**Product:** a desktop five-finger robot hand, right-handed, on a base with a turning wrist. It is sold as a kit with its own controller.

**Who needs it**
- Schools and college labs that teach mechanisms, servo control and programming.
- Pupils must see every moving part, and rebuild the hand from year to year.

**What it must do**
- Each digit is controlled on its own and bends at three joints. The four fingers close to a fist.
- Fingers are 70 to 90 mm long, knuckle to tip.
- It holds a 100 g object in the closed hand.
- The wrist turns 180°, in 1 s or less.
- A digit blocked at full drive breaks nothing.

**Limits**
- Desk area of the base: 230 x 130 mm. Height with fingers up: 280 mm.
- Mass without adapter: 600 g.
- It stands unclamped while it moves.
- Dry classroom, 10 to 35 °C.
- Rebuilt with hand tools, no glued joints.

**Must fit**
- Our 7.5 V, 6 A mains adapter; about 15 W with all axes moving.
- Our processor module: two rows of 20 pins at 2.54 mm, rows 15.24 mm apart.
- Our gamepad receiver: plug 38 x 7 mm, 8 mm deep, standing upright; body 36 mm high.

**Business**
- 1,000 kits a year.
- Works cost: €100 a kit at most, with all tooling paid off in the first year.
- We mill, turn, print and assemble in house. Regular suppliers do moulding, casting, sheet metal, cutting, stamping, plating, circuit boards and catalogue parts.

The designer's answer:

**What the brief asks of the mechanism**

The grip must carry 0.1 kg x 9.81 = 0.98 N by friction. The harder case is a blocked digit, because the servo then pushes at full stall through every link, pivot and plate. I size the structure for stall and the grip for a third of stall, which a hobby servo can hold without overheating.

**1. One servo per digit, with rigid links**

- A servo at each joint means 15 servos. At 6 V and 0.7 A stalled they draw 63 W, and the adapter gives 45 W.
- Single cords need return springs, which take force from the grip, and they need retensioning after each rebuild.
- Rigid links push and pull, and pupils can follow them by eye. One servo turns the knuckle; two links carry the motion to the middle and tip joints.

The digit servos are 10 g micro servos, 0.137 N m at stall. Standard 65 g servos would add 5 x 55 = 275 g and break the mass limit.

**2. Servos in the palm**

Upright and side by side in a forearm below the same palm, the servos would add 32 mm, their length over the ears. The hand stands 251 mm high, so that makes 283 mm against 280. Servos in the base would have to drive through the turning wrist. I put the four finger servos through the palm from behind. Their cases stand 13.1 mm in front of it, and two pads at 13.5 mm complete the gripping surface.

**3. Knuckle drive: a short horn for force**

- A 7.5 mm horn pushes a ball-ended rod, 34 mm between centres, on a tail 8.9 mm from the knuckle. Torque rises by 8.9/7.5 = 1.19, to 0.16 N m at stall and 0.053 N m rated.
- A 14 mm horn would give 0.137 x 8.9/14 = 0.087 N m at stall, about half the grip.
- The horn swings 49° for 41° at the knuckle. The middle joint then turns 82° and the tip joint 71°.
- A nearly straight finger moves its tip about 80 + 2 x 51 + 1.7 x 22 = 219 mm per radian, so it presses with 0.053/0.219 = 0.24 N. From 30° of bend I estimate 0.41 N, still to be tested.
- Four fingers, two faces and a friction of 0.3 then hold 4 x 0.41 x 2 x 0.3 = 0.98 N.

The thumb travels from 5° to 80°. Its drive point comes 15.5 mm nearer to the servo, more than the 15 mm throw of a 7.5 mm horn, so it gets a 14 mm horn. It has about 0.136 N m at stall and 0.045 N m rated.

**4. Aluminium palm, acrylic fingers**

A finger rod carries 137/7.5 = 18 N at stall, and up to 21 N at the ends of the horn's swing. It runs up to 18 mm behind the palm, so some 20 mm from the plate's middle, and bends it with up to 21 x 20 = 420 N mm per finger. I estimate about 120 MPa beside the worst window corner, to be tested. Aluminium 5052-H32 yields at 193 MPa; acrylic would crack. The palm is therefore 3.5 mm aluminium and the lugs are 3 mm.

The segments see less: the rod bends a finger's first segment with up to 21 x 8.9 = 187 N mm, and the thumb's middle segment sees an estimated 270 N mm. They are 3.5 mm black acrylic. The thumb's rod pulls 13.5 mm beside its first segment and bends the thin sheet with up to 21 x 13.5 = 280 N mm; the stress there has to be worked out. The links are 1.5 mm stainless steel, thin enough to lie beside the segments.

**5. Pivots that stay free when the screw is tight**

A screw through bare acrylic either binds the joint or works loose. Each pivot turns on a flanged brass bush that its screw clamps. The bore is reamed to 3.5 or 3 mm, with 0.03 mm of play. The flange spaces the plates, so there are no loose shims. The bush leaves a segment 0.2 mm of room, so segments must be cut from sheet sorted to 0.15 mm either way.

**6. Wrist: the hand stands on the servo**

- Turning needs little torque. Even 0.3 kg at 60 mm, accelerated at 12.6 rad/s² for a half turn in 1 s, takes 0.014 N m. The servo gives 0.65 N m rated and 1.96 N m at stall.
- I choose the standard size for its two ball bearings and metal gears, because no separate turntable carries the hand.
- A 20 mm disc horn holds the hand's foot on four M3 screws. The foot is folded from the 1.5 mm aluminium back cover. A 5 N push at the palm's top edge gives 5 x 95 = 475 N mm; the 25 mm neck has 9.4 mm³, so 51 MPa.
- A closed cover would hide the finger rods. Three slots, 5 mm wide and so too narrow for a finger, show those of the little, ring and middle fingers. At least 42 mm of sheet remains beside them, or 16 mm³, and the same push gives 5 x 64/16 = 20 MPa there.

**7. Board behind the pedestal**

With its receiver plugged in, the board reaches 75 mm above the desk. The wrist servo hangs to 38 mm, so the board can't go beneath it. One base, 200 x 129 mm, carries three pedestal walls in front and the 70 x 70 mm board on its tail. The four feet under the pedestal stand 120 mm apart. At 70 mm, like the two under the tail, a sideways push of 4.9 x 35/251 = 0.7 N at the fingertips would tip the hand.

**8. Sheet parts, no moulds**

There are eleven acrylic shapes. Even at a rough €3,000 a mould, that is €33 a kit in the first year, a third of the cost aim. Laser cutting needs no tooling. It asks for flat parts, tabs and slots, and play for cast sheet that varies by a tenth of its thickness: slots are 0.5 mm wider than the sheet. Square nuts in T-slots replace glue.

**Making**

- Acrylic: laser cut; pivots drilled, reamed and tapped in one jig.
- Palm, lugs, cover: laser cut, drilled and tapped as needed, tumbled, anodised black. The cover is folded on a brake.
- Links: laser cut, eyes reamed, tumbled.
- Bushes: turned from brass bar.
- Controller board: two-layer FR4 from a board supplier.
- Bought: servos, horns, ball links, standoffs, screws, connectors, module and receiver.

**Leads and supply**

- The wrist runs on 7.5 V and the digits on 6 V from a converter. The wrist's socket has a 2 mm pitch and a shroud, so a digit's plug can't enter it.
- The five digit leads run in one 6 mm wrap, tied to a cover post and to the base. The slack for 180° hangs in a bow behind the pedestal.

**Assembly and service**

1. Screw feet to the base. Hang the wrist servo under the deck, add the walls, and set the pedestal on the base.
2. Fit the board on its spacers.
3. Fit the disc horn and back cover while a driver still reaches the foot.
4. Screw servos and posts to the palm, lay the leads, and fit the lower pad.
5. Fit the thumb, then the fingers from index to little, then the upper pad.
6. Screw the palm to the cover, tie the wrap, and plug in.

Screws that bear on acrylic are drawn up with a torque driver (M2 at 0.04 N m, on the pads 0.025 N m). Many take neutral-cure silicone as a thread lock, which must be renewed at each rebuild.

**Check against the brief**

- Base area: met, 200 x 129 mm of 230 x 130; the cable bow hangs about 6 mm inside its edge. The thumb sweeps outside it.
- Height: met, 251 mm of 280.
- Mass: met by estimate, about 500 g of 600 (hand 200, base and pedestal 160, wrist servo 65, electronics 75).
- Finger length: met, 80 mm for 70 to 90.
- Own drive and three joints per digit, fist: met, with five servos and 41 + 82 + 71 = 194° of bend in a finger.
- 100 g grip: missed for objects that keep the fingers nearly straight, which slip at 4 x 0.24 x 2 x 0.3 = 0.58 N. To be tested for the others, where the estimate of 0.98 N has no margin. Rubber sleeves on the fingertips and rubber on the pads must raise the friction to about 0.6, which gives 4 x 0.24 x 2 x 0.6 = 1.15 N even with nearly straight fingers. Both have to be worked out. The fingertips taper, so a sleeve can slip off, and its weight can make a nearly upright finger sink when the servo is off. The pads' screw heads stand 1.6 mm proud and would hold an object off a thin sheet, and the fist leaves only 2 mm for sleeve and sheet together.
- Wrist: 180° met; unloaded time 180/375 = 0.48 s of the 1 s allowed, loaded time to be tested.
- Blocked digit: to be tested. The thumb's S-link, at an estimated 40 N, its first segment, the palm and the digit servos' plastic gears are the places to watch.
- Stands unclamped: met at rest, as 0.3 kg of hand and load 60 mm off the axis shifts the weight by 0.3 x 60/0.6 = 30 mm, and the feet stand 60 mm out at the sides and 39 mm in front. To be tested at full speed. With the weight over the middle, a sideways push of about 4.9 x 60/251 = 1.2 N at the fingertips tips it. Whether it withstands a pupil's knock is to be tested; if not, the base needs ballast.
- Classroom temperature: to be tested, with the servos warm from a long grip.
- Every moving part in view: missed in part. The fingers' horns and rods run under the back cover, which is held to the palm by four screws. Its slots show three of the rods and the ends of their horns, but not the index finger's. A fourth slot needs the fold beside that rod moved outward, and the room between fold and thumb S-link has to be worked out.
- Hand tools, no glued joints: met, as screws and nuts hold the parts and the silicone only locks threads. Yearly rebuilds: to be tested, because many small screws run in threads tapped in acrylic. The two cable ties are cut and replaced each time.
- Adapter: met, 5.4 A of 6 A with all six servos stalled. Power: about 40/3 = 13 W at a third of stall, to be tested.
- Module and receiver: met, both plug in: 2 x 20 poles at 2.54 mm, rows 15.24 mm apart, and an upright socket for the 38 x 7 mm plug.
- Cost and 1,000 kits a year: not costed. Parts and assembly must be priced before release, and the turning time for 7 x 5 = 35 bushes a kit worked out. Laser-cut sheet, micro servos, catalogue hardware and the absence of moulds serve it.

Accepted weaknesses: thumb and fingertips don't meet in a pinch, and a straight fingertip has a few millimetres of play. The digit servos' plastic gears stay open: if a blocked digit strips them, metal-geared servos must replace them.

The model that follows still has bare acrylic fingertips and pads, and no slot over the index finger's rod. Both hold up its release.

design.py (build123d, millimetres) builds the pieces and their assembly, and ends with product, the parts list, where each made piece names the folder of its shop programs. Its other words: bodies: what moves as one, the first standing still; joins: how the copies of a body hold; joints: a tree, each at 0 in the pose drawn; loops: pins that close a linkage; cables: drawn only; order: each copy with the way it comes from, and how far; show: about six seconds of the product at work; yearly: how many are made in a year; spec: the ratings, loads, sizes and flows of such a product; drives: what moves each axis; tools: tool points with their payload. Part 1 of 2:

FILE: design.py
"""Five-finger servo hand (right) on a turning pedestal, with its controller."""

import math
from collections import defaultdict, namedtuple
from functools import cache

from build123d import *


# ---------------------------------------------------------------- stock and holes
ACRYLIC = 3.5  # black cast sheet
PALM_T = 3.5  # aluminium plate: it carries the thrust of all five rods between servos and lugs
LUG_T = 3
LINK_T = 1.5
COVER_T = 1.5
M2_HOLE, M3_HOLE = 2.2, 3.4
M2_CLOSE, M25_CLOSE = 2.1, 2.6
SLOT_PLAY, SHEET_PLAY, LEAD_IN = 0.3, 0.5, 0.4  # of a tab in its slot; cast sheet varies by a tenth of its thickness
M2_WASHER_T, M3_WASHER_T = 0.3, 0.5
PAN_HEADS = {2: (4, 1.6), 2.5: (5, 2.1), 3: (5.6, 2.4)}  # ISO 7045: diameter, height
WASHER_HEAD_D, WASHER_HEAD_T = 7, 0.5
SUNK_HEADS = {2.5: 5, 3: 6}  # DIN 965 heads with their rim, 90 degrees
NUTS = {2: (4, 1.6), 2.5: (5, 2), 3: (5.5, 2.4)}  # across flats, height
SQUARE_NUTS = {2: (4, 1.2), 3: (5.5, 1.8)}  # DIN 562
LOCK_NUT_H = {2: 2.8, 2.5: 3.5, 3: 4}  # DIN 985 pattern, over the nylon ring
PAN_SCREWS = {"Leg screw": (3, 10), "Wrist servo screw": (3, 12), "Stop screw": (2, 8), "Horn screw": (2, 6)}
# These clamp metal only, and run in metal: they are locked by a nylon patch.
PATCH_SCREWS = {"Disc horn screw": (3, 5), "Foot screw": (3, 5), "Finger knuckle screw": (2.5, 12), "Cover screw": (2, 6), "Lug screw": (2, 8)}
# These, the joint screws and the wall screws clamp plastic or run in it. They are plain, and go in wet with neutral-cure silicone,
# which takes no torque to run in, wedges no thread and, unlike an anaerobic locker, doesn't craze acrylic.
WET_SCREWS = {"Link screw": (2, 6), "Post screw": (2, 8), "Finger servo screw": (2, 6), "Lead end screw": (2, 8),
              "Thumb servo screw": (2, 14), "Ball screw M2": (2, 8), "Base screw": (3, 10), "Board screw": (3, 16)}
JOINT_SCREW_L, WALL_SCREW_L, THUMB_KNUCKLE_SCREW_L = 8, 10, 16
# Screws in or on acrylic are drawn up with a torque driver (on a lock nut, by so much more than it takes to run in):
#   M2    0.04 N m, 100 N: 6 MPa of shear in a tapped segment, 11 MPa under the head; pads on their posts 0.025 N m
#   M2.5  0.05 N m, 100 N: 5 MPa of shear in a tapped segment
#   M3    0.05 N m,  83 N: 10 MPa under a T-slot's nut, 4 MPa in a countersink; wrist servo screws 0.1 N m
# Joint and link screws run in one tapped sheet, without nuts. Half of their preload keeps a bush from slipping or rocking at stall.
# Lug screws, and the post screws that clamp the palm plate, bear on metal and take 0.12 N m.
PITCHES = {2: 0.4, 2.5: 0.45, 3: 0.5}

# ---------------------------------------------------------------- pivots
# Each pivot turns on a flanged bush that its screw clamps; the flange spaces the plates and takes the tilt off the thread
JOINT_HOLE, LINK_HOLE, RUNNING_PLAY, BORE_CHAMFER = 3.5, 3, 0.03, 0.2  # reamed; the play comes off the bush
JOINT_FLOAT, LINK_FLOAT = 0.1, 0.05  # on each face; segments are cut from sheet that is sorted to 0.15 either way
JOINT_JOURNAL, LINK_JOURNAL = ACRYLIC + 2 * JOINT_FLOAT, LINK_T + 2 * LINK_FLOAT
JOINT_FLANGE_D, LINK_FLANGE_D, BUSH_CHAMFER = 7, 5, 0.1
KNUCKLE_FLANGE_T, JOINT_FLANGE_T, LINK_FLANGE_T = 1.3, 0.8, 0.5
M2_SNUG, M25_SNUG = 2.05, 2.55  # a bush that is held from one side is centred by its screw
BUSHES = {  # bore, diameter and length of the journal, diameter and thickness of the flange
    "Knuckle bush": (M25_CLOSE, JOINT_HOLE - RUNNING_PLAY, JOINT_JOURNAL, JOINT_FLANGE_D, KNUCKLE_FLANGE_T),
    "Joint bush": (M25_SNUG, JOINT_HOLE - RUNNING_PLAY, JOINT_JOURNAL, JOINT_FLANGE_D, JOINT_FLANGE_T),
    "Link bush": (M2_SNUG, LINK_HOLE - RUNNING_PLAY, LINK_JOURNAL, LINK_FLANGE_D, LINK_FLANGE_T)}

# ---------------------------------------------------------------- base and pedestal (origin on the wrist axis)
FOOT_H = 8
BASE_Z = FOOT_H + ACRYLIC
BASE_HALF = [(56.5, -50, 4), (64.5, -42, 4), (64.5, 62, 4), (41, 82, 4), (41, 150, 4)]  # right half: x, y, corner radius
FEET = [(side * x, y) for x, y in ((60, -39), (60, 54), (35, 141)) for side in (-1, 1)]  # wide under the pedestal, against tipping
CABLE_HOLE_D = 46
PEDESTAL_Y = 7.5  # centre of the three walls
WALL_TURNS = (0, 120, 240)
WALL_R = 39  # centre to a wall's inner face
WALL_W, WALL_H, WALL_CORNER = 43, 66, 4
WALL_SCREW_X = 7
WALL_TABS = [(-17, -11.5), (-2.5, 2.5), (11.5, 17)]
DECK_Z = 69  # underside
NUT_NECK, NUT_POCKET_W, NUT_POCKET_H, NUT_CHANNEL = 2.5, 5.8, 2.5, 7.5  # T-slot for a square M3 nut
NUT_CHANNEL_W, NUT_RELIEF_R = 3.2, 0.5  # the nut bears on the whole of both ledges, whose inner corners are round

# ---------------------------------------------------------------- wrist: standard servo and 25-tooth disc horn
WRIST_L, WRIST_W, WRIST_H, WRIST_AXIS = 40, 20, 40.5, 10
WRIST_UP, WRIST_COLLAR, WRIST_SPLINE_H = 10, 1.6, 3.8
WRIST_DOWN = WRIST_H - WRIST_UP - WRIST_COLLAR
WRIST_STALL, WRIST_SPEED = 1.96, 375  # N m, degrees a second
WRIST_EARS, WRIST_EAR_PITCH, WRIST_EAR_GAUGE, WRIST_EAR_HOLE = 54.5, 49.5, 10, 4.4
WRIST_SPLINE, WRIST_TEETH = 5.9, 25
EAR_T = 2.5
WRIST_LEAD_Z = 4 - WRIST_DOWN
WRIST_MID = WRIST_L / 2 - WRIST_AXIS
WRIST_Z = DECK_Z - EAR_T
WRIST_SCREWS = [(x * WRIST_EAR_GAUGE / 2, WRIST_MID + y * WRIST_EAR_PITCH / 2) for y in (-1, 1) for x in (-1, 1)]
WRIST_TOP = WRIST_UP + WRIST_COLLAR + WRIST_SPLINE_H
DISC_D, DISC_T, DISC_HUB, DISC_CIRCLE, DISC_RECESS = 20, 3, 9, 14, 1
DISC_TOP = WRIST_TOP + 2.5
HAND_Z = WRIST_Z + DISC_TOP

# ---------------------------------------------------------------- micro servo, horns and ball links
SERVO_L, SERVO_W, SERVO_AXIS = 22.3, 12, 6
SERVO_STALL, SERVO_SPEED = 0.137, 545  # N m, degrees a second
RATED_SHARE = 1 / 3  # of its stall torque, which a hobby servo holds without overheating
SERVO_UP, SERVO_DOWN, SERVO_COLLAR, SERVO_SPLINE_H = 6.6, 16.6, 4, 3
SERVO_EARS, SERVO_EAR_PITCH, SERVO_EAR_TIP = 32, 27.8, 6
SERVO_SPLINE, SERVO_TEETH = 4.8, 20
SERVO_MID = SERVO_AXIS - SERVO_L / 2
SERVO_EAR_X = (SERVO_MID + SERVO_EAR_PITCH / 2, SERVO_MID - SERVO_EAR_PITCH / 2)
CASE_SCREWS = [(SERVO_MID + x * 9.6, y * 4.4) for x in (-1, 1) for y in (-1, 1)]
CASE_SCREW_D, CASE_SCREW_H = 2.2, 0.9
LEAD_Z = 4.5 - SERVO_DOWN
SERVO_TOP = SERVO_UP + SERVO_COLLAR + SERVO_SPLINE_H
HORN_HUB, HORN_T, HORN_FLOOR, HORN_RECESS = 7.2, 1.5, 1.2, 0.4
HORN_TOP = SERVO_TOP + HORN_FLOOR
# A finger's horn swings 49 degrees about square to its rod, which at stall carries 18 to 21 N, like the thumb's.
FINGER_HORN_R, FINGER_HORN_END_R, FINGER_HORN_T = 7.5, 2.3, 1.8  # the balls, nuts and rods lie under the back cover
THUMB_HORN_R, THUMB_HORN_STUB = 14, 6.4
BALL_D, BALL_NECK, BALL_SEAT, BALL_TOP, BALL_PLAY = 4.8, 3, 2.4, 2, 0.02
HEX_BALL_SEAT, HEX_BALL_TOP, BALL_BASE_AF, BALL_BASE_H, BALL_STUD_L, BALL_KEY = 3.2, 1.8, 4, 1.2, 3.5, 1.5  # balls on a hexagon, for the fingers
EYE_D, EYE_T, SHANK_AF, SHANK_HEX_L, SHANK_BORE, STUD_L = 7, 2.4, 4, 6.5, 8, 14
SHANK_L = 17
ROD_L = 2 * SHANK_L  # the two eyes of a rod are screwed up against each other

# ---------------------------------------------------------------- palm (x across, z up from the foot, seen from the front)
PALM_Y = -9  # front face
FINGERS = {"little": (-28.8, 70.1, -8), "ring": (-14, 80.7, -4), "middle": (1.4, 86.1, 0), "index": (17.7, 76.9, 4)}  # lug centre, fan
THUMB = (33, 41.7, 111)
SERVO_DROP = 33.9  # lug centre to the servo's output
THUMB_SERVO = (-5, 27.8, 158)
PALM_EDGE = [(-22.5, 10.3, 6), (24, 10.3, 7), (27.5, 21.5, 8), (39.2, 30.5, 4), (44.7, 45.3, 2), (31.5, 55, 6), (27, 68, 10),
             (27.5, 85.5, 3), (10, 86.7), (10, 93.7), (8.3, 95.4), (-5.4, 95.4), (-7.2, 93.6), (-7.2, 90.5), (-21.4, 89.5),
             (-23.1, 87.6), (-22.7, 80.3), (-39.3, 78, 2.5), (-31.7, 24, 3), (-25.5, 18.5, 5)]
WINDOW_PLAY = 0.2
LEAD_NOTCH_W, LEAD_NOTCH_L, EAR_SLOT_W = 3.6, 1.3, 2.5  # lets a servo's lead through the palm, and runs on to the ear's screw
TAB_IN, TAB_OUT, LUG_HALF = 2.6, 7.4, 9  # every lug stands on a shoulder outside each tab
PAD_POST_L, COVER_POST_L, THUMB_POST_L, POST_D, POST_TAP = 10, 20, 9, 3.2, 6
UPPER_PAD_POSTS = [(-22.5, 59.6), (11.6, 66)]
LOWER_PAD_POSTS = [(-24.2, 23.4), (15.8, 29.5)]
PAD_POSTS = UPPER_PAD_POSTS + LOWER_PAD_POSTS
COVER_POSTS = [(-27.4, 60), (16.9, 66.7), (-19.5, 18.4), (20.7, 29)]
ACCESS_D = 3.6
UPPER_PAD_ARCH = [(22.8, 64.9), (16.6, 72.2), (1.5, 78.2), (-20.9, 71), (-33.9, 60.5)]
LOWER_PAD_RIM = [(-28.3, 21.2, 3), (-17.7, 21.4, 1), (-13.6, 26.6, 2), (-9.2, 36.4, 1), (14, 26.8), (20.6, 26.2, 3.5)]
PAD_NICK_R, PAD_NICK = 0.8, (-2.8, 33.8)
RISER_T, RISER_RAIL, RISER_ARM = 5, 3.2, 2.6

# ---------------------------------------------------------------- back cover with foot
BEND_R = 1.5
FLANGE_OUT, FLANGE_FROM, FLANGE_TO, FLANGE_GAP = 10, -27.6, -3.3, 0.4  # from the lug centres of the little and index fingers
INDEX_FLANGE_FAN = -1  # leans out at its lower end, to pass the index finger's rod
COVER_SIDE, RELIEF_W = 8, 1.6
COVER_BOTTOM, COVER_BOTTOM_X, COVER_CORNER = 10, (-28.4, 24), 7
COVER_RIDGE = [(-5, 73, 10)]
NECK_W, FOOT_CENTRE_HOLE, COVER_HOLE = 25, 6.2, 2.4
COVER_SLOT_W, COVER_SLOT_OUT, COVER_SLOT_FROM = 5, 6.7, -37  # over the rods, from the lug centres; too narrow for a finger
COVER_SLOT_TO = {"little": -12, "ring": -17, "middle": -23}
COVER_GAP = M2_WASHER_T + COVER_POST_L
COVER_Y = PALM_Y + PALM_T + COVER_GAP  # inner face

# ---------------------------------------------------------------- finger linkage (forward, along; straight finger)
KNUCKLE, ANCHOR = (-11, 0.5), (6.8, 5)  # from the lug centre on the palm's face
FIRST_JOINT, FIRST_NOSE = (-3.3, 30.3), (5, 30)  # from the knuckle
FIRST_TAIL = (-7.9, -4.1)
MIDDLE_L, MIDDLE_HEEL = 29, (0.7, -9.2)
TIP_L, TIP_END_R, TIP_HEEL = 22, 3, (-1.8, -8.8)
# Edges run round circles (x, y, radius); a negative radius is a hollow.
FIRST_HUB_R, FIRST_JOINT_R, FIRST_BACK = 3.7, 5, (-4.5, 20, 5)
FIRST_THROAT = [(2.2, 11.8, -5), (-4.3, 20, 4), (1.5, 25.2, -1.8)]  # clears the palm's top edge in a fist
MIDDLE_HUB, MIDDLE_HEEL_R, MIDDLE_END_R = (0.3, 0, 5.3), 3.2, 4.8
MIDDLE_FRONT, MIDDLE_BACK = (64.4, 16, -60), (-63.8, 16, -60)
TIP_HEEL_R, TIP_FRONT = 3, [(5.4, -7.4, -4), (2.2, 1.6, 4.4), (-14, 9, 20)]
MIDDLE_STOP = (0, 16.8)  # the tip's heel meets this screw's nut just past straight
S_LINK_L, TIP_LINK_L = 27, 23.6
S_BENDS = [(8.4, 0.9, 5.8), (20.4, -3, 6.2)]  # centres and radii along the link, from its heel end
S_LINK_W, TIP_LINK_W, LINK_EYE_R = 3.8, 3, 2.6
TIP_LINK_R, TIP_LINK_CROWN = 9, (9.5, 3.5)
LUG_BOSS_R, ANCHOR_R, SEGMENT_EYE_R, NOSE_R = 4.3, 2.4, 2.8, 3
LUG_NECK, LUG_POCKET_W, LUG_POCKET_H, LUG_CHANNEL = 1.7, 4.3, 2.2, 5  # T-slot for a square M2 nut

# ---------------------------------------------------------------- thumb linkage (forward, along)
THUMB_KNUCKLE, THUMB_ANCHOR = (9.5, 0), (-6.5, 5)
THUMB_JOINT, THUMB_NOSE, THUMB_POST = (0, 13), (7.8, 15.4), (13.5, 6.2)
THUMB_MIDDLE_L, THUMB_HEEL, THUMB_STOP = 25.4, (6.7, 1), (-0.8, 14.8)
THUMB_S_LINK_L, THUMB_TIP_LINK_L = 23.5, 16.4
THUMB_HUB_R, THUMB_JOINT_R = 5.4, 4.4
THUMB_THROAT, THUMB_STEP = (13.4, -6.7, -9), (16.6, 14.5, -5)
THUMB_FRONT, THUMB_BACK = (11.5, 12.5, -7.5), (-63.8, 13, -60)
THUMB_TIP_LINK_CROWN = (8.2, 1.6)
THUMB_S_LINK_W, THUMB_S_BENDS = 5.2, [(5.1, -4.7, 6.9), (19.9, -5.3, 4.9)]  # round the joint's screw, then round the palm's edge
THUMB_LUG_SHOULDER, THUMB_BOSS_R = 5.5, 3.8

# levels across a digit, from the middle of its lugs toward the little finger's side
LUG_IN = (JOINT_JOURNAL + KNUCKLE_FLANGE_T) / 2
LUG_OUT = LUG_IN + LUG_T
FIRST_LOW = JOINT_FLOAT - LUG_IN  # faces of the first segment and the tip
FIRST_HIGH = FIRST_LOW + ACRYLIC
MIDDLE_LOW = FIRST_HIGH + JOINT_FLANGE_T + JOINT_FLOAT
MIDDLE_HIGH = MIDDLE_LOW + ACRYLIC

# ---------------------------------------------------------------- controller (from the board's origin)
BOARD_Y, SPACER_H, BOARD_T = 100, 8, 1.6
BOARD_X0, BOARD_X1, BOARD_L, BOARD_CORNER = -39, 31, 70, 3
BOARD_HOLES, BOARD_HOLE_D = [(x, y) for y in (-29, 29) for x in (-26, 26)], 3.2
PIN_PITCH, PIN_SQUARE, HEADER_H, PIN_H = 2.54, 0.64, 2.5, 6
CONTACT_GRIP = 0.03  # by which a sprung contact is narrower than its pin
PORTS, PORT_X, PORT_Y = 5, -15.9, -28.5  # centre of the digits' ports
WRIST_PORT = (-6.3, PORT_Y)  # 7.5 V: its pins are of another pitch, and sunk in a shroud 1.2 shorter than a digit's plug
PLUG_L, PLUG_W, PLUG_H = 7.8, 2.4, 14
MODULE_AT, MODULE_L, MODULE_W, MODULE_PINS, MODULE_ROWS, MODULE_SOCKET_H = (3.5, -13), 51.3, 18, 20, 15.24, 8.5  # Maple Mini pattern
SENSOR_PORTS = [(3.2, -30.5), (16, -30.5)]
Shroud = namedtuple("Shroud", "poles pitch length width height wall floor pin")
SENSOR_SHROUD = Shroud(4, 2.5, 12.4, 5.8, 7, 0.8, 1.8, PIN_SQUARE)  # JST XH
WRIST_SHROUD, WRIST_MATED = Shroud(3, 2, 8, 5.3, 6.7, 0.7, 1.7, 0.5), 8.6  # JST PA
SOCKET_AT, SOCKET_L, SOCKET_W, SOCKET_H = (-29.3, 3), 41, 10.5, 18  # PlayStation 2 controller port
RECEIVER_L, RECEIVER_W, RECEIVER_H, RECEIVER_PLUG = 44.5, 13, 36, (38, 7, 8)

# ---------------------------------------------------------------- leads
WIRE_D, WRIST_WIRE_D, WRAP_D = 1, 1.3, 6
TIE_W, TIE_T, TIE_HEAD, TIE_HEAD_H, TIE_SLOT = 2.5, 1, 4.5, 3.5, (3.5, 2.5)
# The wrap is tied to the cover post on the little finger's side, and to the base behind the pedestal
TIE_POST, TIE_DEPTH = COVER_POSTS[2], 8  # behind the palm's back
WRAP_FALL, WRAP_CROSS = 45, 48  # the wrap's way at that post: below the horizontal as seen from the front, and off the post's axis
BASE_TIE = (24, 58.5)
TIE_SPAN = WRAP_D + TIE_SLOT[1] - 0.2  # between the middles of its slots

# ---------------------------------------------------------------- pose and travel
WRIST_POSE, WRIST_TRAVEL = 6, 180
POSE = {"little": 0.5, "ring": 0, "middle": 4, "index": 33, "thumb": 46.5}
FINGER_TRAVEL = (0, 41)  # from straight to a fist with the tip 2 mm off the pad; middle and tip joints have then turned 82 and 71
THUMB_TRAVEL = (5, 80)  # from spread to lying across the palm; 2 degrees further its tip rests on the servos
PAYLOAD = 0.1

UP = (Align.CENTER, Align.CENTER, Align.MIN)
DOWN = (Align.CENTER, Align.CENTER, Align.MAX)


# ================================================================ plane geometry
def swing(point, angle, origin=(0, 0)):
    """A point turned clockwise by angle, then moved to origin."""
    c, s = math.cos(math.radians(angle)), math.sin(math.radians(angle))
    return (origin[0] + point[0] * c + point[1] * s, origin[1] - point[0] * s + point[1] * c)


def bearing(a, b):
    """Clockwise angle from +y of the line a to b."""
    return math.degrees(math.atan2(b[0] - a[0], b[1] - a[1]))


def turned(start, end):
    """The shorter turn from one angle to another."""
    return (end - start + 180) % 360 - 180


def swept(angles):
    """The range that angles cover, measured from the first."""
    tenths = [round(10 * turned(angles[0], angle), 3) for angle in angles]
    return [math.floor(min(tenths)) / 10, math.ceil(max(tenths)) / 10]


def crossing(a, ra, b, rb, side):
    """Where circles about a and b meet, left (1) or right (-1) of the line a to b."""
    d = math.dist(a, b)
    along = (ra * ra - rb * rb + d * d) / (2 * d)
    return swing((-side * math.sqrt(ra * ra - along * along), along), bearing(a, b), a)


def outline(corners):
    """A face from corners (x, y) or (x, y, radius)."""
    runs = []
    for before, here, after in zip(corners[-1:] + corners[:-1], corners, corners[1:] + corners[:1]):
        p = Vector(*here[:2])
        if len(here) == 2:
            runs.append([p])
            continue
        a, b = ((Vector(*q[:2]) - p).normalized() for q in (before, after))
        half = math.acos(a.dot(b)) / 2
        reach = here[2] / math.tan(half)
        runs.append([p + a * reach, p + (a + b).normalized() * (here[2] / math.sin(half) - here[2]), p + b * reach])
    return closed(runs)


def wrap(circles):
    """A face whose edge runs counter-clockwise round circles (x, y, radius); a negative radius makes a hollow."""
    normals = [math.atan2(b[1] - a[1], b[0] - a[0]) - math.acos((a[2] - b[2]) / math.dist(a[:2], b[:2]))
               for a, b in zip(circles, circles[1:] + circles[:1])]
    runs = []
    for (x, y, r), come, go in zip(circles, normals[-1:] + normals[:-1], normals):
        turn = (go - come) % math.tau if r > 0 else -((come - go) % math.tau)
        runs.append([Vector(x + r * math.cos(come + k * turn), y + r * math.sin(come + k * turn)) for k in (0, 0.5, 1)])
    return closed(runs)


def closed(runs):
    """A face from corner points and three-point arcs, joined by straight lines."""
    with BuildSketch() as sketch:
        with BuildLine():
            for run, following in zip(runs, runs[1:] + runs[:1]):
                if len(run) == 3:
                    ThreePointArc(*run)
                if (run[-1] - following[0]).length > 1e-6:
                    Line(run[-1], following[0])
        make_face()
    face = sketch.sketch.face()
    return face if face.normal_at().Z > 0 else -face


def toothed(d, teeth, depth):
    return outline([swing((0, d / 2 - depth * (k % 2)), 180 * k / teeth) for k in range(2 * teeth)])


def t_slot(screw, neck, pocket_w, pocket_h, channel, relief=0):
    """Channel and nut pocket, from an edge on y = 0 toward +y; the ledges may run out into round reliefs."""
    side, wall = screw / 2, pocket_w / 2
    corner = [(wall, neck), (wall + relief, neck + relief), (wall, neck + 2 * relief)] if relief else [(wall, neck)]
    half = [[(side, 0)], [(side, neck)], corner, [(wall, neck + pocket_h)], [(side, neck + pocket_h)], [(side, channel)]]
    return closed([[Vector(x, y) for x, y in run] for run in half] + [[Vector(-x, y) for x, y in run[::-1]] for run in half[::-1]])


def tab(start, end, depth=ACRYLIC):
    """A tab through one plate, from an edge on y = 0 toward -y, with a lead-in."""
    return outline([(start, 0), (start, LEAD_IN - depth), (start + LEAD_IN, -depth), (end - LEAD_IN, -depth), (end, LEAD_IN - depth), (end, 0)])


def on_digit(digit, across, along):
    """A point of the palm, measured from a digit's lug centre."""
    return swing((across, along), digit[2], digit[:2])


def servo_corners(play):
    """Corners of each finger servo's case on the palm: lower left, lower right, upper right, upper left."""
    half, low, high = SERVO_W / 2 + play, -SERVO_DROP - SERVO_AXIS - play, -SERVO_DROP - SERVO_AXIS + SERVO_L + play
    return [[on_digit(f, *p) for p in ((-half, low), (half, low), (half, high), (-half, high))] for f in FINGERS.values()]


def plate(profile, thickness, holes=()):
    """A flat piece from its profile, with holes (x, y, diameter) or (x, y, diameter, countersink)."""
    with BuildPart() as part:
        extrude(profile, thickness, dir=(0, 0, 1))
        for x, y, d, *countersink in holes:
            with Locations((x, y, thickness)):
                if countersink:
                    CounterSinkHole(d / 2, countersink[0] / 2, counter_sink_angle=90)
                else:
                    Hole(d / 2)
    return part.part


# ================================================================ base and pedestal
@cache
def make_base_plate():
    with BuildPart() as base:
        with BuildSketch():
            add(outline(BASE_HALF + [(-x, y, r) for x, y, r in reversed(BASE_HALF)]))
            with Locations((0, PEDESTAL_Y)):
                Circle(CABLE_HOLE_D / 2, mode=Mode.SUBTRACT)
            with Locations(*FEET, *[(x, BOARD_Y + y) for x, y in BOARD_HOLES]):
                Circle(M3_HOLE / 2, mode=Mode.SUBTRACT)
            with Locations(BASE_TIE):
                with GridLocations(0, TIE_SPAN, 1, 2):
                    Rectangle(*TIE_SLOT, mode=Mode.SUBTRACT)
            for turn in WALL_TURNS:
                with Locations(Pos(0, PEDESTAL_Y) * Rot(0, 0, turn) * Pos(0, -WALL_R - ACRYLIC / 2)):
                    for a, b in WALL_TABS[::2]:
                        with Locations(((a + b) / 2, 0)):
                            Rectangle(b - a + SLOT_PLAY, ACRYLIC + SHEET_PLAY, mode=Mode.SUBTRACT)
                    with GridLocations(2 * WALL_SCREW_X, 0, 2, 1):
                        Circle(M3_HOLE / 2, mode=Mode.SUBTRACT)
        extrude(amount=ACRYLIC)
    return base.part


WALL_SCREW_Y = DECK_Z + ACRYLIC / 2 - BASE_Z
WALL_HOLES = [(x, WALL_SCREW_Y, M3_HOLE, SUNK_HEADS[3]) for x in (-WALL_SCREW_X, WALL_SCREW_X)]


@cache
def make_pedestal_wall():
    slot = t_slot(NUT_CHANNEL_W, NUT_NECK, NUT_POCKET_W, NUT_POCKET_H, NUT_CHANNEL, NUT_RELIEF_R)
    with BuildSketch() as profile:
        add(outline([(-WALL_W / 2, 0), (WALL_W / 2, 0), (WALL_W / 2, WALL_H, WALL_CORNER), (-WALL_W / 2, WALL_H, WALL_CORNER)]))
        add([tab(*span) for span in WALL_TABS[::2]])
        for a, b in WALL_TABS:
            with Locations(((a + b) / 2, WALL_SCREW_Y)):
                Rectangle(b - a + SLOT_PLAY, ACRYLIC + SHEET_PLAY, mode=Mode.SUBTRACT)
        with GridLocations(2 * WALL_SCREW_X, 0, 2, 1):
            add(slot, mode=Mode.SUBTRACT)
    return plate(profile.sketch, ACRYLIC, WALL_HOLES)


@cache
def make_deck():
    slot = t_slot(NUT_CHANNEL_W, NUT_NECK, NUT_POCKET_W, NUT_POCKET_H, NUT_CHANNEL, NUT_RELIEF_R)
    tabs = [tab(*span) for span in WALL_TABS]
    with BuildPart() as deck:
        with BuildSketch():
            add(outline([swing((x, -WALL_R), -turn, (0, PEDESTAL_Y)) for turn in WALL_TURNS for x in (-WALL_W / 2, WALL_W / 2)]))
            for turn in WALL_TURNS:
                with Locations(Pos(0, PEDESTAL_Y) * Rot(0, 0, turn) * Pos(0, -WALL_R)):
                    add(tabs)
                    with GridLocations(2 * WALL_SCREW_X, 0, 2, 1):
                        add(slot, mode=Mode.SUBTRACT)
            with Locations((0, WRIST_MID)):  # window and holes of a standard servo
                Rectangle(WRIST_W + 0.5, WRIST_L + 0.5, mode=Mode.SUBTRACT)
            with Locations(*WRIST_SCREWS):
                Circle(M3_HOLE / 2, mode=Mode.SUBTRACT)
        extrude(amount=ACRYLIC)
    return deck.part


# ================================================================ palm
def thumb_servo_point(x, y=0):
    return swing((x, y), -THUMB_SERVO[2], THUMB_SERVO[:2])


DIGITS = {**FINGERS, "thumb": THUMB}
LUG_PLACES = [(digit, side * (LUG_IN + LUG_T / 2)) for digit in DIGITS.values() for side in (-1, 1)]
PALM_HOLES = ([(*on_digit(digit, across, 0), M2_HOLE) for digit, across in LUG_PLACES] + [(*p, M2_HOLE) for p in COVER_POSTS + PAD_POSTS]
              + [(*on_digit(f, 0, -SERVO_DROP - SERVO_EAR_X[1]), 2) for f in FINGERS.values()] + [(*thumb_servo_point(SERVO_EAR_X[1]), M2_HOLE)])
SERVO_SEATS = [(on_digit(f, 0, -SERVO_DROP), -90 - f[2]) for f in FINGERS.values()] + [(THUMB_SERVO[:2], THUMB_SERVO[2])]  # output, way of the lead
UPPER_PAD_HOLES = [(*p, M2_HOLE) for p in UPPER_PAD_POSTS]
LOWER_PAD_HOLES = [(*p, M2_HOLE) for p in LOWER_PAD_POSTS]


@cache
def make_palm_plate():
    cases = servo_corners(WINDOW_PLAY)
    with BuildSketch() as profile:
        add(outline(PALM_EDGE))
        add(outline([p for case in cases for p in case[:2]] + [p for case in reversed(cases) for p in case[2:]]), mode=Mode.SUBTRACT)
        with Locations(thumb_servo_point(SERVO_MID)):
            Rectangle(SERVO_L + 2 * WINDOW_PLAY, SERVO_W + 2 * WINDOW_PLAY, THUMB_SERVO[2], mode=Mode.SUBTRACT)
        for output, turn in SERVO_SEATS:
            with Locations(Pos(output) * Rot(0, 0, turn)):
                with Locations((SERVO_AXIS + WINDOW_PLAY, 0)):
                    Rectangle(2 * LEAD_NOTCH_L, LEAD_NOTCH_W, mode=Mode.SUBTRACT)
                SlotCenterPoint((SERVO_AXIS, 0), (SERVO_EAR_X[0], 0), EAR_SLOT_W, mode=Mode.SUBTRACT)
        for digit, across in LUG_PLACES:
            with Locations(*[on_digit(digit, across, k * (TAB_IN + TAB_OUT) / 2) for k in (-1, 1)]):
                Rectangle(LUG_T + SLOT_PLAY, TAB_OUT - TAB_IN + SLOT_PLAY, -digit[2], mode=Mode.SUBTRACT)
    return plate(profile.sketch, PALM_T, PALM_HOLES)


@cache
def make_upper_pad():
    little, ring, middle, index = servo_corners(2 * WINDOW_PLAY)
    steps = [little[3], little[2], (ring[3][0] + 0.4, 57.3), ring[3], ring[2], middle[3], middle[2], (middle[2][0], 63.8), index[3], index[2]]
    holes = UPPER_PAD_HOLES + [(*p, ACCESS_D) for p in COVER_POSTS[:2]]
    return plate(outline(steps + UPPER_PAD_ARCH), ACRYLIC, holes)


@cache
def make_lower_pad():
    steps = [p for case in reversed(servo_corners(2 * WINDOW_PLAY)) for p in (case[1], case[0])]
    edge = -SERVO_DROP - SERVO_AXIS - 2 * WINDOW_PLAY
    with BuildSketch() as profile:
        add(outline(LOWER_PAD_RIM + steps))
        with Locations(on_digit(FINGERS["ring"], 0, edge), on_digit(FINGERS["index"], -2, edge), PAD_NICK):
            Circle(PAD_NICK_R, mode=Mode.SUBTRACT)
    return plate(profile.sketch, ACRYLIC, LOWER_PAD_HOLES)


RISER_HOLES = [(x, 0, M2_HOLE) for x in SERVO_EAR_X]


@cache
def make_servo_riser():
    near, far, side = SERVO_AXIS + WINDOW_PLAY, SERVO_AXIS - SERVO_L - WINDOW_PLAY, SERVO_W / 2 + WINDOW_PLAY
    right, left, rail = SERVO_EAR_X[0] + RISER_ARM, SERVO_EAR_X[1] - RISER_ARM, side + RISER_RAIL
    corners = [(left, -RISER_ARM, 2), (far, -RISER_ARM), (far, side), (near, side), (near, -RISER_ARM), (right, -RISER_ARM, 2), (right, rail, 4), (left, rail, 3)]
    return plate(outline(corners), RISER_T, RISER_HOLES)


COVER_SIDES = [(FINGERS["little"], -1), ((*FINGERS["index"][:2], INDEX_FLANGE_FAN), 1)]
BEND_OUT = BEND_R + COVER_T
FLANGE_ROOT = FLANGE_OUT - BEND_OUT
FLANGE_LEG = COVER_GAP - FLANGE_GAP - BEND_R
FOOT_LEG = COVER_Y - BEND_R  # end of the bend to the wrist axis
FOOT_HOLES = [swing((0, DISC_CIRCLE / 2), 90 * k) for k in range(4)]


def cover_face():
    """The flat middle of the back cover, up to its three bends."""
    sides = []
    for (digit, way), x in zip(COVER_SIDES, COVER_BOTTOM_X):
        corner = (x, COVER_BOTTOM, COVER_CORNER)
        relief = [(COVER_SIDE, FLANGE_FROM - RELIEF_W), (FLANGE_ROOT - 1, FLANGE_FROM - RELIEF_W), (FLANGE_ROOT - 1, FLANGE_FROM),
                  (FLANGE_ROOT, FLANGE_FROM), (FLANGE_ROOT, FLANGE_TO)]
        sides.append([(way * NECK_W / 2, BEND_OUT), (way * NECK_W / 2, COVER_BOTTOM, 2), corner] + [on_digit(digit, way * u, w) for u, w in relief])
    return outline(sides[1] + COVER_RIDGE + sides[0][::-1])


def bent_leg(plane, leg, width):
    """A right-angle bend and its leg: the plane's x runs out of the cover's edge, its y to the front."""
    with BuildPart() as part:
        with BuildSketch(plane):
            with Locations((0, BEND_R)):
                Circle(BEND_OUT)
                Circle(BEND_R, mode=Mode.SUBTRACT)
                Rectangle(BEND_OUT, BEND_OUT, align=(Align.MIN, Align.MAX), mode=Mode.INTERSECT)
            with Locations((BEND_R, BEND_R)):
                Rectangle(COVER_T, leg, align=Align.MIN)
        extrude(amount=width / 2, both=True)
    return part.part


@cache
def make_back_cover():
    with BuildPart() as cover:
        extrude(cover_face(), COVER_T, dir=(0, 0, -1))
        for name, top in COVER_SLOT_TO.items():
            ends = [(*on_digit(FINGERS[name], COVER_SLOT_OUT, along), COVER_SLOT_W / 2) for along in (COVER_SLOT_FROM, top)]
            extrude(wrap(ends), -COVER_T, mode=Mode.SUBTRACT)
        for digit, way in COVER_SIDES:
            out = Vector(*swing((way, 0), digit[2]))
            root = on_digit(digit, way * FLANGE_ROOT, (FLANGE_FROM + FLANGE_TO) / 2)
            add(bent_leg(Plane(root, out, out.cross(Vector(0, 0, 1))), FLANGE_LEG, FLANGE_TO - FLANGE_FROM))
        add(bent_leg(Plane((0, BEND_OUT, 0), (0, -1, 0), (-1, 0, 0)), FOOT_LEG, NECK_W))
        sole = Plane((0, 0, COVER_Y), (1, 0, 0), (0, 1, 0))
        with BuildSketch(sole):
            Circle(NECK_W / 2)
        extrude(amount=COVER_T)
        with BuildSketch(sole):
            Circle(FOOT_CENTRE_HOLE / 2)
            with Locations(*FOOT_HOLES):
                Circle(M3_HOLE / 2)
        extrude(amount=COVER_T, mode=Mode.SUBTRACT)
        with Locations(*COVER_POSTS):
            Cylinder(COVER_HOLE / 2, COVER_T, align=DOWN, mode=Mode.SUBTRACT)
    return cover.part


# ================================================================ lugs
def lug(body, root, way, anchor, holes):
    """A lug that stands on the palm at x = root; its tabs point along way, and one may reach on to an anchor."""
    slot = t_slot(M2_HOLE, LUG_NECK, LUG_POCKET_W, LUG_POCKET_H, LUG_CHANNEL)
    tabs = [tab(-TAB_OUT, -TAB_IN, PALM_T), tab(TAB_IN, TAB_OUT, PALM_T)]
    with BuildSketch() as profile:
        add(body)
        with Locations((root, 0)):
            add(tabs, rotation=90 * way)
            add(slot, rotation=90 * way, mode=Mode.SUBTRACT)
        if anchor:
            with Locations(((root + anchor[0]) / 2, anchor[1])):
                Rectangle(abs(anchor[0] - root), 2 * ANCHOR_R)
            with Locations(anchor):
                Circle(ANCHOR_R)
    return plate(profile.sketch, LUG_T, holes)


def finger_lug_body():
    back = KNUCKLE[0] - LUG_BOSS_R
    return outline([(-PALM_T, -LUG_HALF), (-PALM_T, LUG_HALF), (-7.5, LUG_HALF, 3), (back, 3, 4), (back, -2, 4), (-6.5, -LUG_HALF, 3)])


def thumb_lug_body():
    with BuildSketch() as body:
        add(outline([(0, -LUG_HALF), (THUMB_LUG_SHOULDER, -LUG_HALF, 1.5), (THUMB_KNUCKLE[0], -THUMB_BOSS_R),
                     (THUMB_KNUCKLE[0], THUMB_BOSS_R), (THUMB_LUG_SHOULDER, LUG_HALF, 1.5), (0, LUG_HALF)]))
        with Locations(THUMB_KNUCKLE):
            Circle(THUMB_BOSS_R)
    return body.sketch


PLAIN_LUG_HOLES = [(*KNUCKLE, 2.5)]
ANCHOR_LUG_HOLES = [(*KNUCKLE, M25_CLOSE), (*ANCHOR, 2)]
THUMB_PLAIN_LUG_HOLES = [(*THUMB_KNUCKLE, M25_CLOSE)]
THUMB_ANCHOR_LUG_HOLES = [(*THUMB_KNUCKLE, M25_CLOSE, SUNK_HEADS[2.5]), (*THUMB_ANCHOR, 2)]  # the S-link passes over the sunk head


@cache
def make_plain_lug():
    return lug(finger_lug_body(), -PALM_T, 1, None, PLAIN_LUG_HOLES)


@cache
def make_anchor_lug():
    return lug(finger_lug_body(), -PALM_T, 1, ANCHOR, ANCHOR_LUG_HOLES)


@cache
def make_thumb_plain_lug():
    return lug(thumb_lug_body(), 0, -1, None, THUMB_PLAIN_LUG_HOLES)


@cache
def make_thumb_anchor_lug():
    return lug(thumb_lug_body(), 0, -1, THUMB_ANCHOR, THUMB_ANCHOR_LUG_HOLES)


# ================================================================ segments and links
JOINT_BORE = (JOINT_HOLE, JOINT_HOLE + 2 * BORE_CHAMFER)
FIRST_HOLES = [(0, 0, *JOINT_BORE), (*FIRST_JOINT, 2.5), (*FIRST_NOSE, 2), (*FIRST_TAIL, M2_CLOSE)]
MIDDLE_HOLES = [(0, 0, *JOINT_BORE), (0, MIDDLE_L, *JOINT_BORE), (*MIDDLE_HEEL, 2), (*MIDDLE_STOP, M2_HOLE)]
TIP_HOLES = [(0, 0, 2.5), (*TIP_HEEL, 2)]
THUMB_FIRST_HOLES = [(0, 0, *JOINT_BORE), (*THUMB_JOINT, 2.5), (*THUMB_NOSE, 2), (*THUMB_POST, M2_HOLE)]
THUMB_MIDDLE_HOLES = [(0, 0, *JOINT_BORE), (0, THUMB_MIDDLE_L, *JOINT_BORE), (*THUMB_HEEL, 2), (*THUMB_STOP, M2_HOLE)]


@cache
def make_finger_first_segment():
    circles = [(0, 0, FIRST_HUB_R), *FIRST_THROAT, (*FIRST_NOSE, NOSE_R), (*FIRST_JOINT, FIRST_JOINT_R), FIRST_BACK, (*FIRST_TAIL, SEGMENT_EYE_R)]
    return plate(wrap(circles), ACRYLIC, FIRST_HOLES)


@cache
def make_finger_middle_segment():
    circles = [(*MIDDLE_HEEL, MIDDLE_HEEL_R), MIDDLE_HUB, MIDDLE_FRONT, (0, MIDDLE_L, MIDDLE_END_R), MIDDLE_BACK, MIDDLE_HUB]
    return plate(wrap(circles), ACRYLIC, MIDDLE_HOLES)


@cache
def make_fingertip():
    circles = [(*TIP_HEEL, TIP_HEEL_R), *TIP_FRONT, (0, TIP_L - TIP_END_R, TIP_END_R)]
    return plate(wrap(circles), ACRYLIC, TIP_HOLES)


@cache
def make_thumb_first_segment():
    circles = [(0, 0, THUMB_HUB_R), THUMB_THROAT, (*THUMB_POST, SEGMENT_EYE_R), THUMB_STEP, (*THUMB_NOSE, NOSE_R), (*THUMB_JOINT, THUMB_JOINT_R)]
    return plate(wrap(circles), ACRYLIC, THUMB_FIRST_HOLES)


@cache
def make_thumb_middle_segment():
    circles = [(*THUMB_HEEL, SEGMENT_EYE_R), THUMB_FRONT, (0, THUMB_MIDDLE_L, MIDDLE_END_R), THUMB_BACK, (0, 0, MIDDLE_END_R)]
    return plate(wrap(circles), ACRYLIC, THUMB_MIDDLE_HOLES)


def link_holes(length):
    return [(0, 0, LINK_HOLE), (length, 0, LINK_HOLE)]


def s_link(length, width, bends, way):
    """A link along x from the heel to the anchor; way is 1 if its first bend turns left."""
    (x1, y1, r1), (x2, y2, r2), half = *bends, width / 2
    out = [(x1, y1, way * r1 + half), (x2, y2, -way * r2 + half)]
    back = [(x2, y2, way * r2 + half), (x1, y1, -way * r1 + half)]
    return plate(wrap([(0, 0, LINK_EYE_R), *out, (length, 0, LINK_EYE_R), *back]), LINK_T, link_holes(length))


def tip_link(length, crown):
    """A link along x from the nose to the tip's heel, bowed toward the back of the finger."""
    centre = (crown[0], crown[1] - TIP_LINK_R)
    circles = [(0, 0, LINK_EYE_R), (*centre, TIP_LINK_W / 2 - TIP_LINK_R), (length, 0, LINK_EYE_R), (*centre, TIP_LINK_W / 2 + TIP_LINK_R)]
    return plate(wrap(circles), LINK_T, link_holes(length))


@cache
def make_s_link():
    return s_link(S_LINK_L, S_LINK_W, S_BENDS, 1)


@cache
def make_thumb_s_link():
    return s_link(THUMB_S_LINK_L, THUMB_S_LINK_W, THUMB_S_BENDS, -1)


@cache
def make_tip_link():
    return tip_link(TIP_LINK_L, TIP_LINK_CROWN)


@cache
def make_thumb_tip_link():
    return tip_link(THUMB_TIP_LINK_L, THUMB_TIP_LINK_CROWN)


# ================================================================ bushes
def bush(bore, journal_d, journal_l, flange_d, flange_t):
    """A flanged bush that stands on its flange."""
    with BuildPart() as part:
        Cylinder(flange_d / 2, flange_t, align=UP)
        Cylinder(journal_d / 2, flange_t + journal_l, align=UP)
        chamfer(part.edges().sort_by(Axis.Z)[-1], BUSH_CHAMFER)
        Hole(bore / 2)
    return part.part


@cache
def make_knuckle_bush():
    return bush(*BUSHES["Knuckle bush"])


@cache
def make_joint_bush():
    return bush(*BUSHES["Joint bush"])


@cache
def make_link_bush():
    return bush(*BUSHES["Link bush"])


# ================================================================ controller board
@cache
def make_controller_board():
    with BuildSketch() as profile:
        with Locations(((BOARD_X0 + BOARD_X1) / 2, 0)):
            RectangleRounded(BOARD_X1 - BOARD_X0, BOARD_L, BOARD_CORNER)
    return plate(profile.sketch, BOARD_T, [(*p, BOARD_HOLE_D) for p in BOARD_HOLES])


# ================================================================ bought: fasteners
def cross_recess(d, top, depth):
    with BuildPart() as recess:
        with Locations((0, 0, top)):
            Cone(0.15 * d, 0.55 * d, depth, align=DOWN)
        with BuildSketch(Plane.XY.offset(top)):
            Rectangle(2 * d, 0.26 * d)
            Rectangle(0.26 * d, 2 * d)
        extrude(amount=-depth, mode=Mode.INTERSECT)
    return recess.part


@cache
def make_pan_screw(d, length, washer_head=False):
    head, high = PAN_HEADS[d]
    recess = cross_recess(d, high, 0.7 * high)
    with BuildPart() as screw:
        Cylinder(head / 2, high, align=UP)
        fillet(screw.edges().sort_by(Axis.Z)[-1], 0.55 * high)
        if washer_head:
            Cylinder(WASHER_HEAD_D / 2, WASHER_HEAD_T, align=UP)
        Cylinder(d / 2, length, align=DOWN)
        chamfer(screw.edges().sort_by(Axis.Z)[0], 0.12 * d)
        add(recess, mode=Mode.SUBTRACT)
    return screw.part


@cache
def make_sunk_screw(d, length):
    recess = cross_recess(d, 0, 0.5 * d)
    with BuildPart() as screw:
        Cylinder(d / 2, length, align=DOWN)
        chamfer(screw.edges().sort_by(Axis.Z)[0], 0.12 * d)
        Cone(d / 2, SUNK_HEADS[d] / 2, (SUNK_HEADS[d] - d) / 2, align=DOWN)
        add(recess, mode=Mode.SUBTRACT)
    return screw.part


def hexagon_bar(flats, length):
    with BuildPart() as bar:
        Cylinder(0.58 * flats, length, align=UP)
        chamfer(bar.edges().filter_by(GeomType.CIRCLE), 0.06 * flats)
        with BuildSketch():
            RegularPolygon(flats / 2, 6, major_radius=False)
        extrude(amount=length, mode=Mode.INTERSECT)
    return bar.part


@cache
def make_nut(d, lock=False):
    flats, high = NUTS[d]
    bar = hexagon_bar(flats, high)
    with BuildPart() as nut:
        add(bar)
        if lock:
            with Locations((0, 0, high)):
                Cone(0.47 * flats, 0.4 * flats, LOCK_NUT_H[d] - high, align=UP)
        Hole(d / 2)
    return nut.part


@cache
def make_square_nut(d):
    flats, high = SQUARE_NUTS[d]
    with BuildPart() as nut:
        Box(flats, flats, high, align=UP)
        Hole(d / 2)
    return nut.part


@cache
def make_ring(bore, outside, high):
    with BuildPart() as ring:
        Cylinder(outside / 2, high, align=UP)
        Hole(bore / 2)
    return ring.part


@cache
def make_foot():
    bar = hexagon_bar(NUTS[3][0], FOOT_H)
    with BuildPart() as foot:
        add(bar)
        Hole(1.5)
    return foot.part

@cache
def make_post(length):
    """A knurled M2 brass standoff."""
    with BuildPart() as post:
        extrude(toothed(POST_D, 14, 0.12), length)
        with Locations((0, 0, length)):
            Cylinder(1, POST_TAP, align=DOWN, mode=Mode.SUBTRACT)
        Cylinder(1, POST_TAP, align=UP, mode=Mode.SUBTRACT)
    return post.part


@cache
def make_rod_stud():
    with BuildPart() as stud:
        Cylinder(1, STUD_L, align=DOWN)
        chamfer(stud.edges().filter_by(GeomType.CIRCLE), 0.24)
    return stud.part


@cache
def make_drilled_ball():
    """The ball of a ball link; its neck stands on the face below it."""
    with BuildPart() as ball:
        Sphere(BALL_D / 2)
        split(bisect_by=Plane.XY.offset(BALL_TOP), keep=Keep.BOTTOM)
        Cylinder(BALL_NECK / 2, BALL_SEAT, align=DOWN)
        Hole(M2_CLOSE / 2)
    return ball.part


@cache
def make_hex_ball(stud):
    """A ball on a hexagon for a 4 mm spanner: tapped right through, or with a stud below and a key socket on top."""
    base = hexagon_bar(BALL_BASE_AF, BALL_BASE_H)
    with BuildPart() as ball:
        Sphere(BALL_D / 2)
        split(bisect_by=Plane.XY.offset(HEX_BALL_TOP), keep=Keep.BOTTOM)
        Cylinder(BALL_NECK / 2, HEX_BALL_SEAT, align=DOWN)
        with Locations((0, 0, -HEX_BALL_SEAT)):
            add(base)
        if stud:
            Cylinder(1, HEX_BALL_SEAT + BALL_STUD_L, align=DOWN)
            chamfer(ball.edges().sort_by(Axis.Z)[0], 0.24)
            with BuildSketch(Plane.XY.offset(HEX_BALL_TOP)):
                RegularPolygon(BALL_KEY / 2, 6, major_radius=False)
            extrude(amount=-HEX_BALL_TOP, mode=Mode.SUBTRACT)
        else:
            Hole(1)
    return ball.part


@cache
def make_link_socket():
    """The nylon eye of a ball link; its shank runs along x."""
    with BuildPart() as socket:
        Cylinder(EYE_D / 2, EYE_T)
        with BuildSketch(Plane.YZ.offset(EYE_D / 2 - 1)):
            Ellipse(SHANK_AF / 2 + 0.3, EYE_T / 2 - 0.1)
        with BuildSketch(Plane.YZ.offset(SHANK_L - SHANK_HEX_L)):
            Ellipse(SHANK_AF / 2 - 0.1, SHANK_AF / 2 - 0.2)
        loft()
        with BuildSketch(Plane.YZ.offset(SHANK_L)):
            RegularPolygon(SHANK_AF / 2, 6, major_radius=False)
        extrude(amount=-SHANK_HEX_L)
        with Locations(Plane.YZ.offset(SHANK_L)):
            Hole(1, SHANK_BORE)
        Sphere((BALL_D + BALL_PLAY) / 2, mode=Mode.SUBTRACT)
    return socket.part


def cable_tie(opening, head):
    """A tie drawn up round that opening, with its head standing on it at a place."""
    with BuildPart() as tie:
        with BuildSketch():
            add(opening)
            offset(amount=TIE_T)
            add(opening, mode=Mode.SUBTRACT)
        extrude(amount=TIE_W / 2, both=True)
        with Locations(head):
            Box(TIE_HEAD_H, TIE_HEAD, TIE_HEAD, align=(Align.MIN, Align.CENTER, Align.CENTER))
    return tie.part


@cache
def make_base_tie():
    """Round the wrap, which runs along z, and round the base between two slots."""
    half = WRAP_D / 2
    opening = closed([[Vector(half, 0), Vector(0, half), Vector(-half, 0)], [Vector(-half, -half - ACRYLIC)], [Vector(half, -half - ACRYLIC)]])
    return cable_tie(opening, Pos(0, half) * Rot(0, 0, 90))


@cache
def make_cover_tie():
    """Round the wrap and the post that it crosses; each runs through it aslant."""
    slant = math.radians(WRAP_CROSS / 2)
    wide, narrow = (d / 2 / math.cos(slant) + TIE_W / 2 * math.tan(slant) + 0.2 for d in (WRAP_D, POST_D))
    top, bottom = WRAP_D / 2, -WRAP_D / 2 - POST_D
    opening = outline([(-wide, top, WRAP_D / 2), (-wide, -1), (-narrow, bottom, POST_D / 2), (narrow, bottom, POST_D / 2), (wide, -1), (wide, top, WRAP_D / 2)])
    return cable_tie(opening, Pos(0, bottom - TIE_T / 2) * Rot(0, 0, -90))


# ================================================================ bought: servos and horns
def seam(x, length, width, z):
    with BuildPart() as groove:
        with BuildSketch(Plane.XY.offset(z)):
            with Locations((x, 0)):
                Rectangle(length + 1, width + 1)
                RectangleRounded(length - 0.4, width - 0.4, 1, mode=Mode.SUBTRACT)
        extrude(amount=0.25)
    return groove.part


@cache
def make_micro_servo_case():
    ear = [(SERVO_MID + x * reach / 2, y * width / 2) for x, y, reach, width in (
        (1, -1, SERVO_L - 2, SERVO_W), (1, -1, SERVO_EARS, SERVO_EAR_TIP), (1, 1, SERVO_EARS, SERVO_EAR_TIP), (1, 1, SERVO_L - 2, SERVO_W))]
    ears = outline(ear + [(2 * SERVO_MID - x, -y) for x, y in ear])
    seams = [seam(SERVO_MID, SERVO_L, SERVO_W, z) for z in (-1.5, LEAD_Z + 1)]
    with BuildPart() as case:
        with BuildSketch(Plane.XY.offset(-SERVO_DOWN)):
            with Locations((SERVO_MID, 0)):
                RectangleRounded(SERVO_L, SERVO_W, 1)
        extrude(amount=SERVO_DOWN + SERVO_UP)
        add(seams, mode=Mode.SUBTRACT)
        extrude(ears, EAR_T)
        with Locations((0, 0, SERVO_UP)):
            Cylinder(SERVO_W / 2 - 0.2, SERVO_COLLAR, align=UP)
            with Locations((-SERVO_W / 2 - 0.6, 0)):
                Cylinder(2.8, SERVO_COLLAR, align=UP)
        with Locations((0, 0, SERVO_UP + SERVO_COLLAR)):
            Hole(SERVO_SPLINE / 2 + 0.03, 5)
        with Locations(*[(x, 0, 0) for x in SERVO_EAR_X]):
            Cylinder(M2_HOLE / 2, EAR_T, align=UP, mode=Mode.SUBTRACT)
        with Locations(*[(x, y, -SERVO_DOWN) for x, y in CASE_SCREWS]):
            Cylinder(0.6, 6, align=UP, mode=Mode.SUBTRACT)
        with BuildSketch(Plane.XY.offset(-SERVO_DOWN)):  # a pocket for each screw's head, open to the corner
            with Locations((SERVO_MID, 0)):
                with GridLocations(SERVO_L, SERVO_W, 2, 2):
                    RectangleRounded(6, 6, 1.2)
        extrude(amount=CASE_SCREW_H, mode=Mode.SUBTRACT)
        with Locations((SERVO_MID, 0, -SERVO_DOWN)):  # moulding gate
            Cylinder(1, 0.3, align=UP, mode=Mode.SUBTRACT)
            with Locations((-4.8, -3.5)):  # panel for the lot mark
                Box(4.4, 1, 0.2, align=UP, mode=Mode.SUBTRACT)
        with Locations((SERVO_AXIS, 0, LEAD_Z)):  # where the lead leaves
            Box(2, 3 * WIRE_D + 0.6, WIRE_D + 0.6, mode=Mode.SUBTRACT)
    return case.part


@cache
def make_case_screw():
    recess = cross_recess(1.3, CASE_SCREW_H, 0.6)
    with BuildPart() as screw:
        Cylinder(CASE_SCREW_D / 2, CASE_SCREW_H, align=UP)
        fillet(screw.edges().sort_by(Axis.Z)[-1], 0.3)
        Cylinder(0.6, 5, align=DOWN)  # the shank runs on through the whole case
        add(recess, mode=Mode.SUBTRACT)
    return screw.part


def servo_output(d, teeth, top, spline_h, sunk, screw):
    with BuildPart() as output:
        with Locations((0, 0, top - spline_h)):
            Cylinder(d / 2, sunk, align=DOWN)
        extrude(toothed(d, teeth, 0.25).moved(Pos(0, 0, top - spline_h)), spline_h)
        with Locations((0, 0, top)):
            Hole(screw / 2, 6)
    return output.part


@cache
def make_micro_servo_output():
    return servo_output(SERVO_SPLINE, SERVO_TEETH, SERVO_TOP, SERVO_SPLINE_H, 5, 2)


def horn(arm, thickness, holes):
    """A horn with its arm along y and holes (reach, diameter) in it, drawn where it sits on the servo."""
    spline = toothed(SERVO_SPLINE + 0.02, SERVO_TEETH, 0.25)
    with BuildPart() as part:
        with Locations((0, 0, HORN_TOP)):
            Cylinder(HORN_HUB / 2, HORN_FLOOR + SERVO_SPLINE_H - 0.5, align=DOWN)
        extrude(arm.moved(Pos(0, 0, HORN_TOP)), -thickness)
        extrude(spline.moved(Pos(0, 0, SERVO_TOP)), -SERVO_SPLINE_H, mode=Mode.SUBTRACT)
        with Locations((0, 0, HORN_TOP)):
            CounterBoreHole(M2_CLOSE / 2, SERVO_SPLINE / 2, HORN_RECESS)
        for reach, d in holes:
            with Locations((0, reach, HORN_TOP)):
                Hole(d / 2)
    return part.part


@cache
def make_finger_horn():
    return horn(wrap([(0, 0, HORN_HUB / 2), (0, FINGER_HORN_R, FINGER_HORN_END_R)]), FINGER_HORN_T, [(FINGER_HORN_R, M2_CLOSE)])


@cache
def make_thumb_horn():
    arm = wrap([(0, 0, 2.8), (0, THUMB_HORN_R, 2.2)]) + wrap([(0, 0, 2), (0, 1.6 - THUMB_HORN_STUB, 1.6)])
    return horn(arm, HORN_T, [(THUMB_HORN_R, M2_CLOSE)] + [(spare, 1) for spare in range(5, THUMB_HORN_R - 3, 2)])


@cache
def make_wrist_servo_case():
    seams = [seam(-WRIST_MID, WRIST_L, WRIST_W, z) for z in (-2, 6 - WRIST_DOWN)]
    with BuildPart() as case:
        with BuildSketch(Plane.XY.offset(-WRIST_DOWN)):
            with Locations((-WRIST_MID, 0)):
                RectangleRounded(WRIST_L, WRIST_W, 1.2)
        extrude(amount=WRIST_DOWN + WRIST_UP)
        chamfer(case.edges().group_by(Axis.Z)[-1], 0.8)
        add(seams, mode=Mode.SUBTRACT)
        with BuildSketch():
            with Locations((-WRIST_MID, 0)):
                RectangleRounded(WRIST_EARS, WRIST_W - 1, 1.6)
                with GridLocations(WRIST_EAR_PITCH, WRIST_EAR_GAUGE, 2, 2):
                    Circle(WRIST_EAR_HOLE / 2, mode=Mode.SUBTRACT)
        extrude(amount=EAR_T)
        with Locations((0, 0, WRIST_UP)):
            Cylinder(6.5, WRIST_COLLAR, align=UP)
            with Locations((-8, 0)):
                Cylinder(5, WRIST_COLLAR, align=UP)
        with Locations((0, 0, WRIST_UP + WRIST_COLLAR)):
            Hole(WRIST_SPLINE / 2 + 0.02, 10)
        with Locations((WRIST_AXIS, 0, WRIST_LEAD_Z)):  # where the lead leaves
            Box(3, 3 * WRIST_WIRE_D + 0.6, WRIST_WIRE_D + 0.6, mode=Mode.SUBTRACT)
    return case.part


@cache
def make_wrist_servo_output():
    return servo_output(WRIST_SPLINE, WRIST_TEETH, WRIST_TOP, WRIST_SPLINE_H, 10, 3)


@cache
def make_disc_horn():
    spline = toothed(WRIST_SPLINE + 0.02, WRIST_TEETH, 0.25)
    with BuildPart() as horn:
        with Locations((0, 0, DISC_TOP)):
            Cylinder(DISC_D / 2, DISC_T, align=DOWN)
        chamfer(horn.edges().filter_by(GeomType.CIRCLE), 0.2)
        with Locations((0, 0, WRIST_TOP)):
            Cylinder(DISC_HUB / 2, WRIST_SPLINE_H - 0.5, align=DOWN)
        extrude(spline.moved(Pos(0, 0, WRIST_TOP)), -WRIST_SPLINE_H, mode=Mode.SUBTRACT)
        with Locations((0, 0, DISC_TOP)):
            CounterBoreHole(1.6, FOOT_CENTRE_HOLE / 2, DISC_RECESS)
            with Locations(*FOOT_HOLES):
                Hole(1.5)
    return horn.part
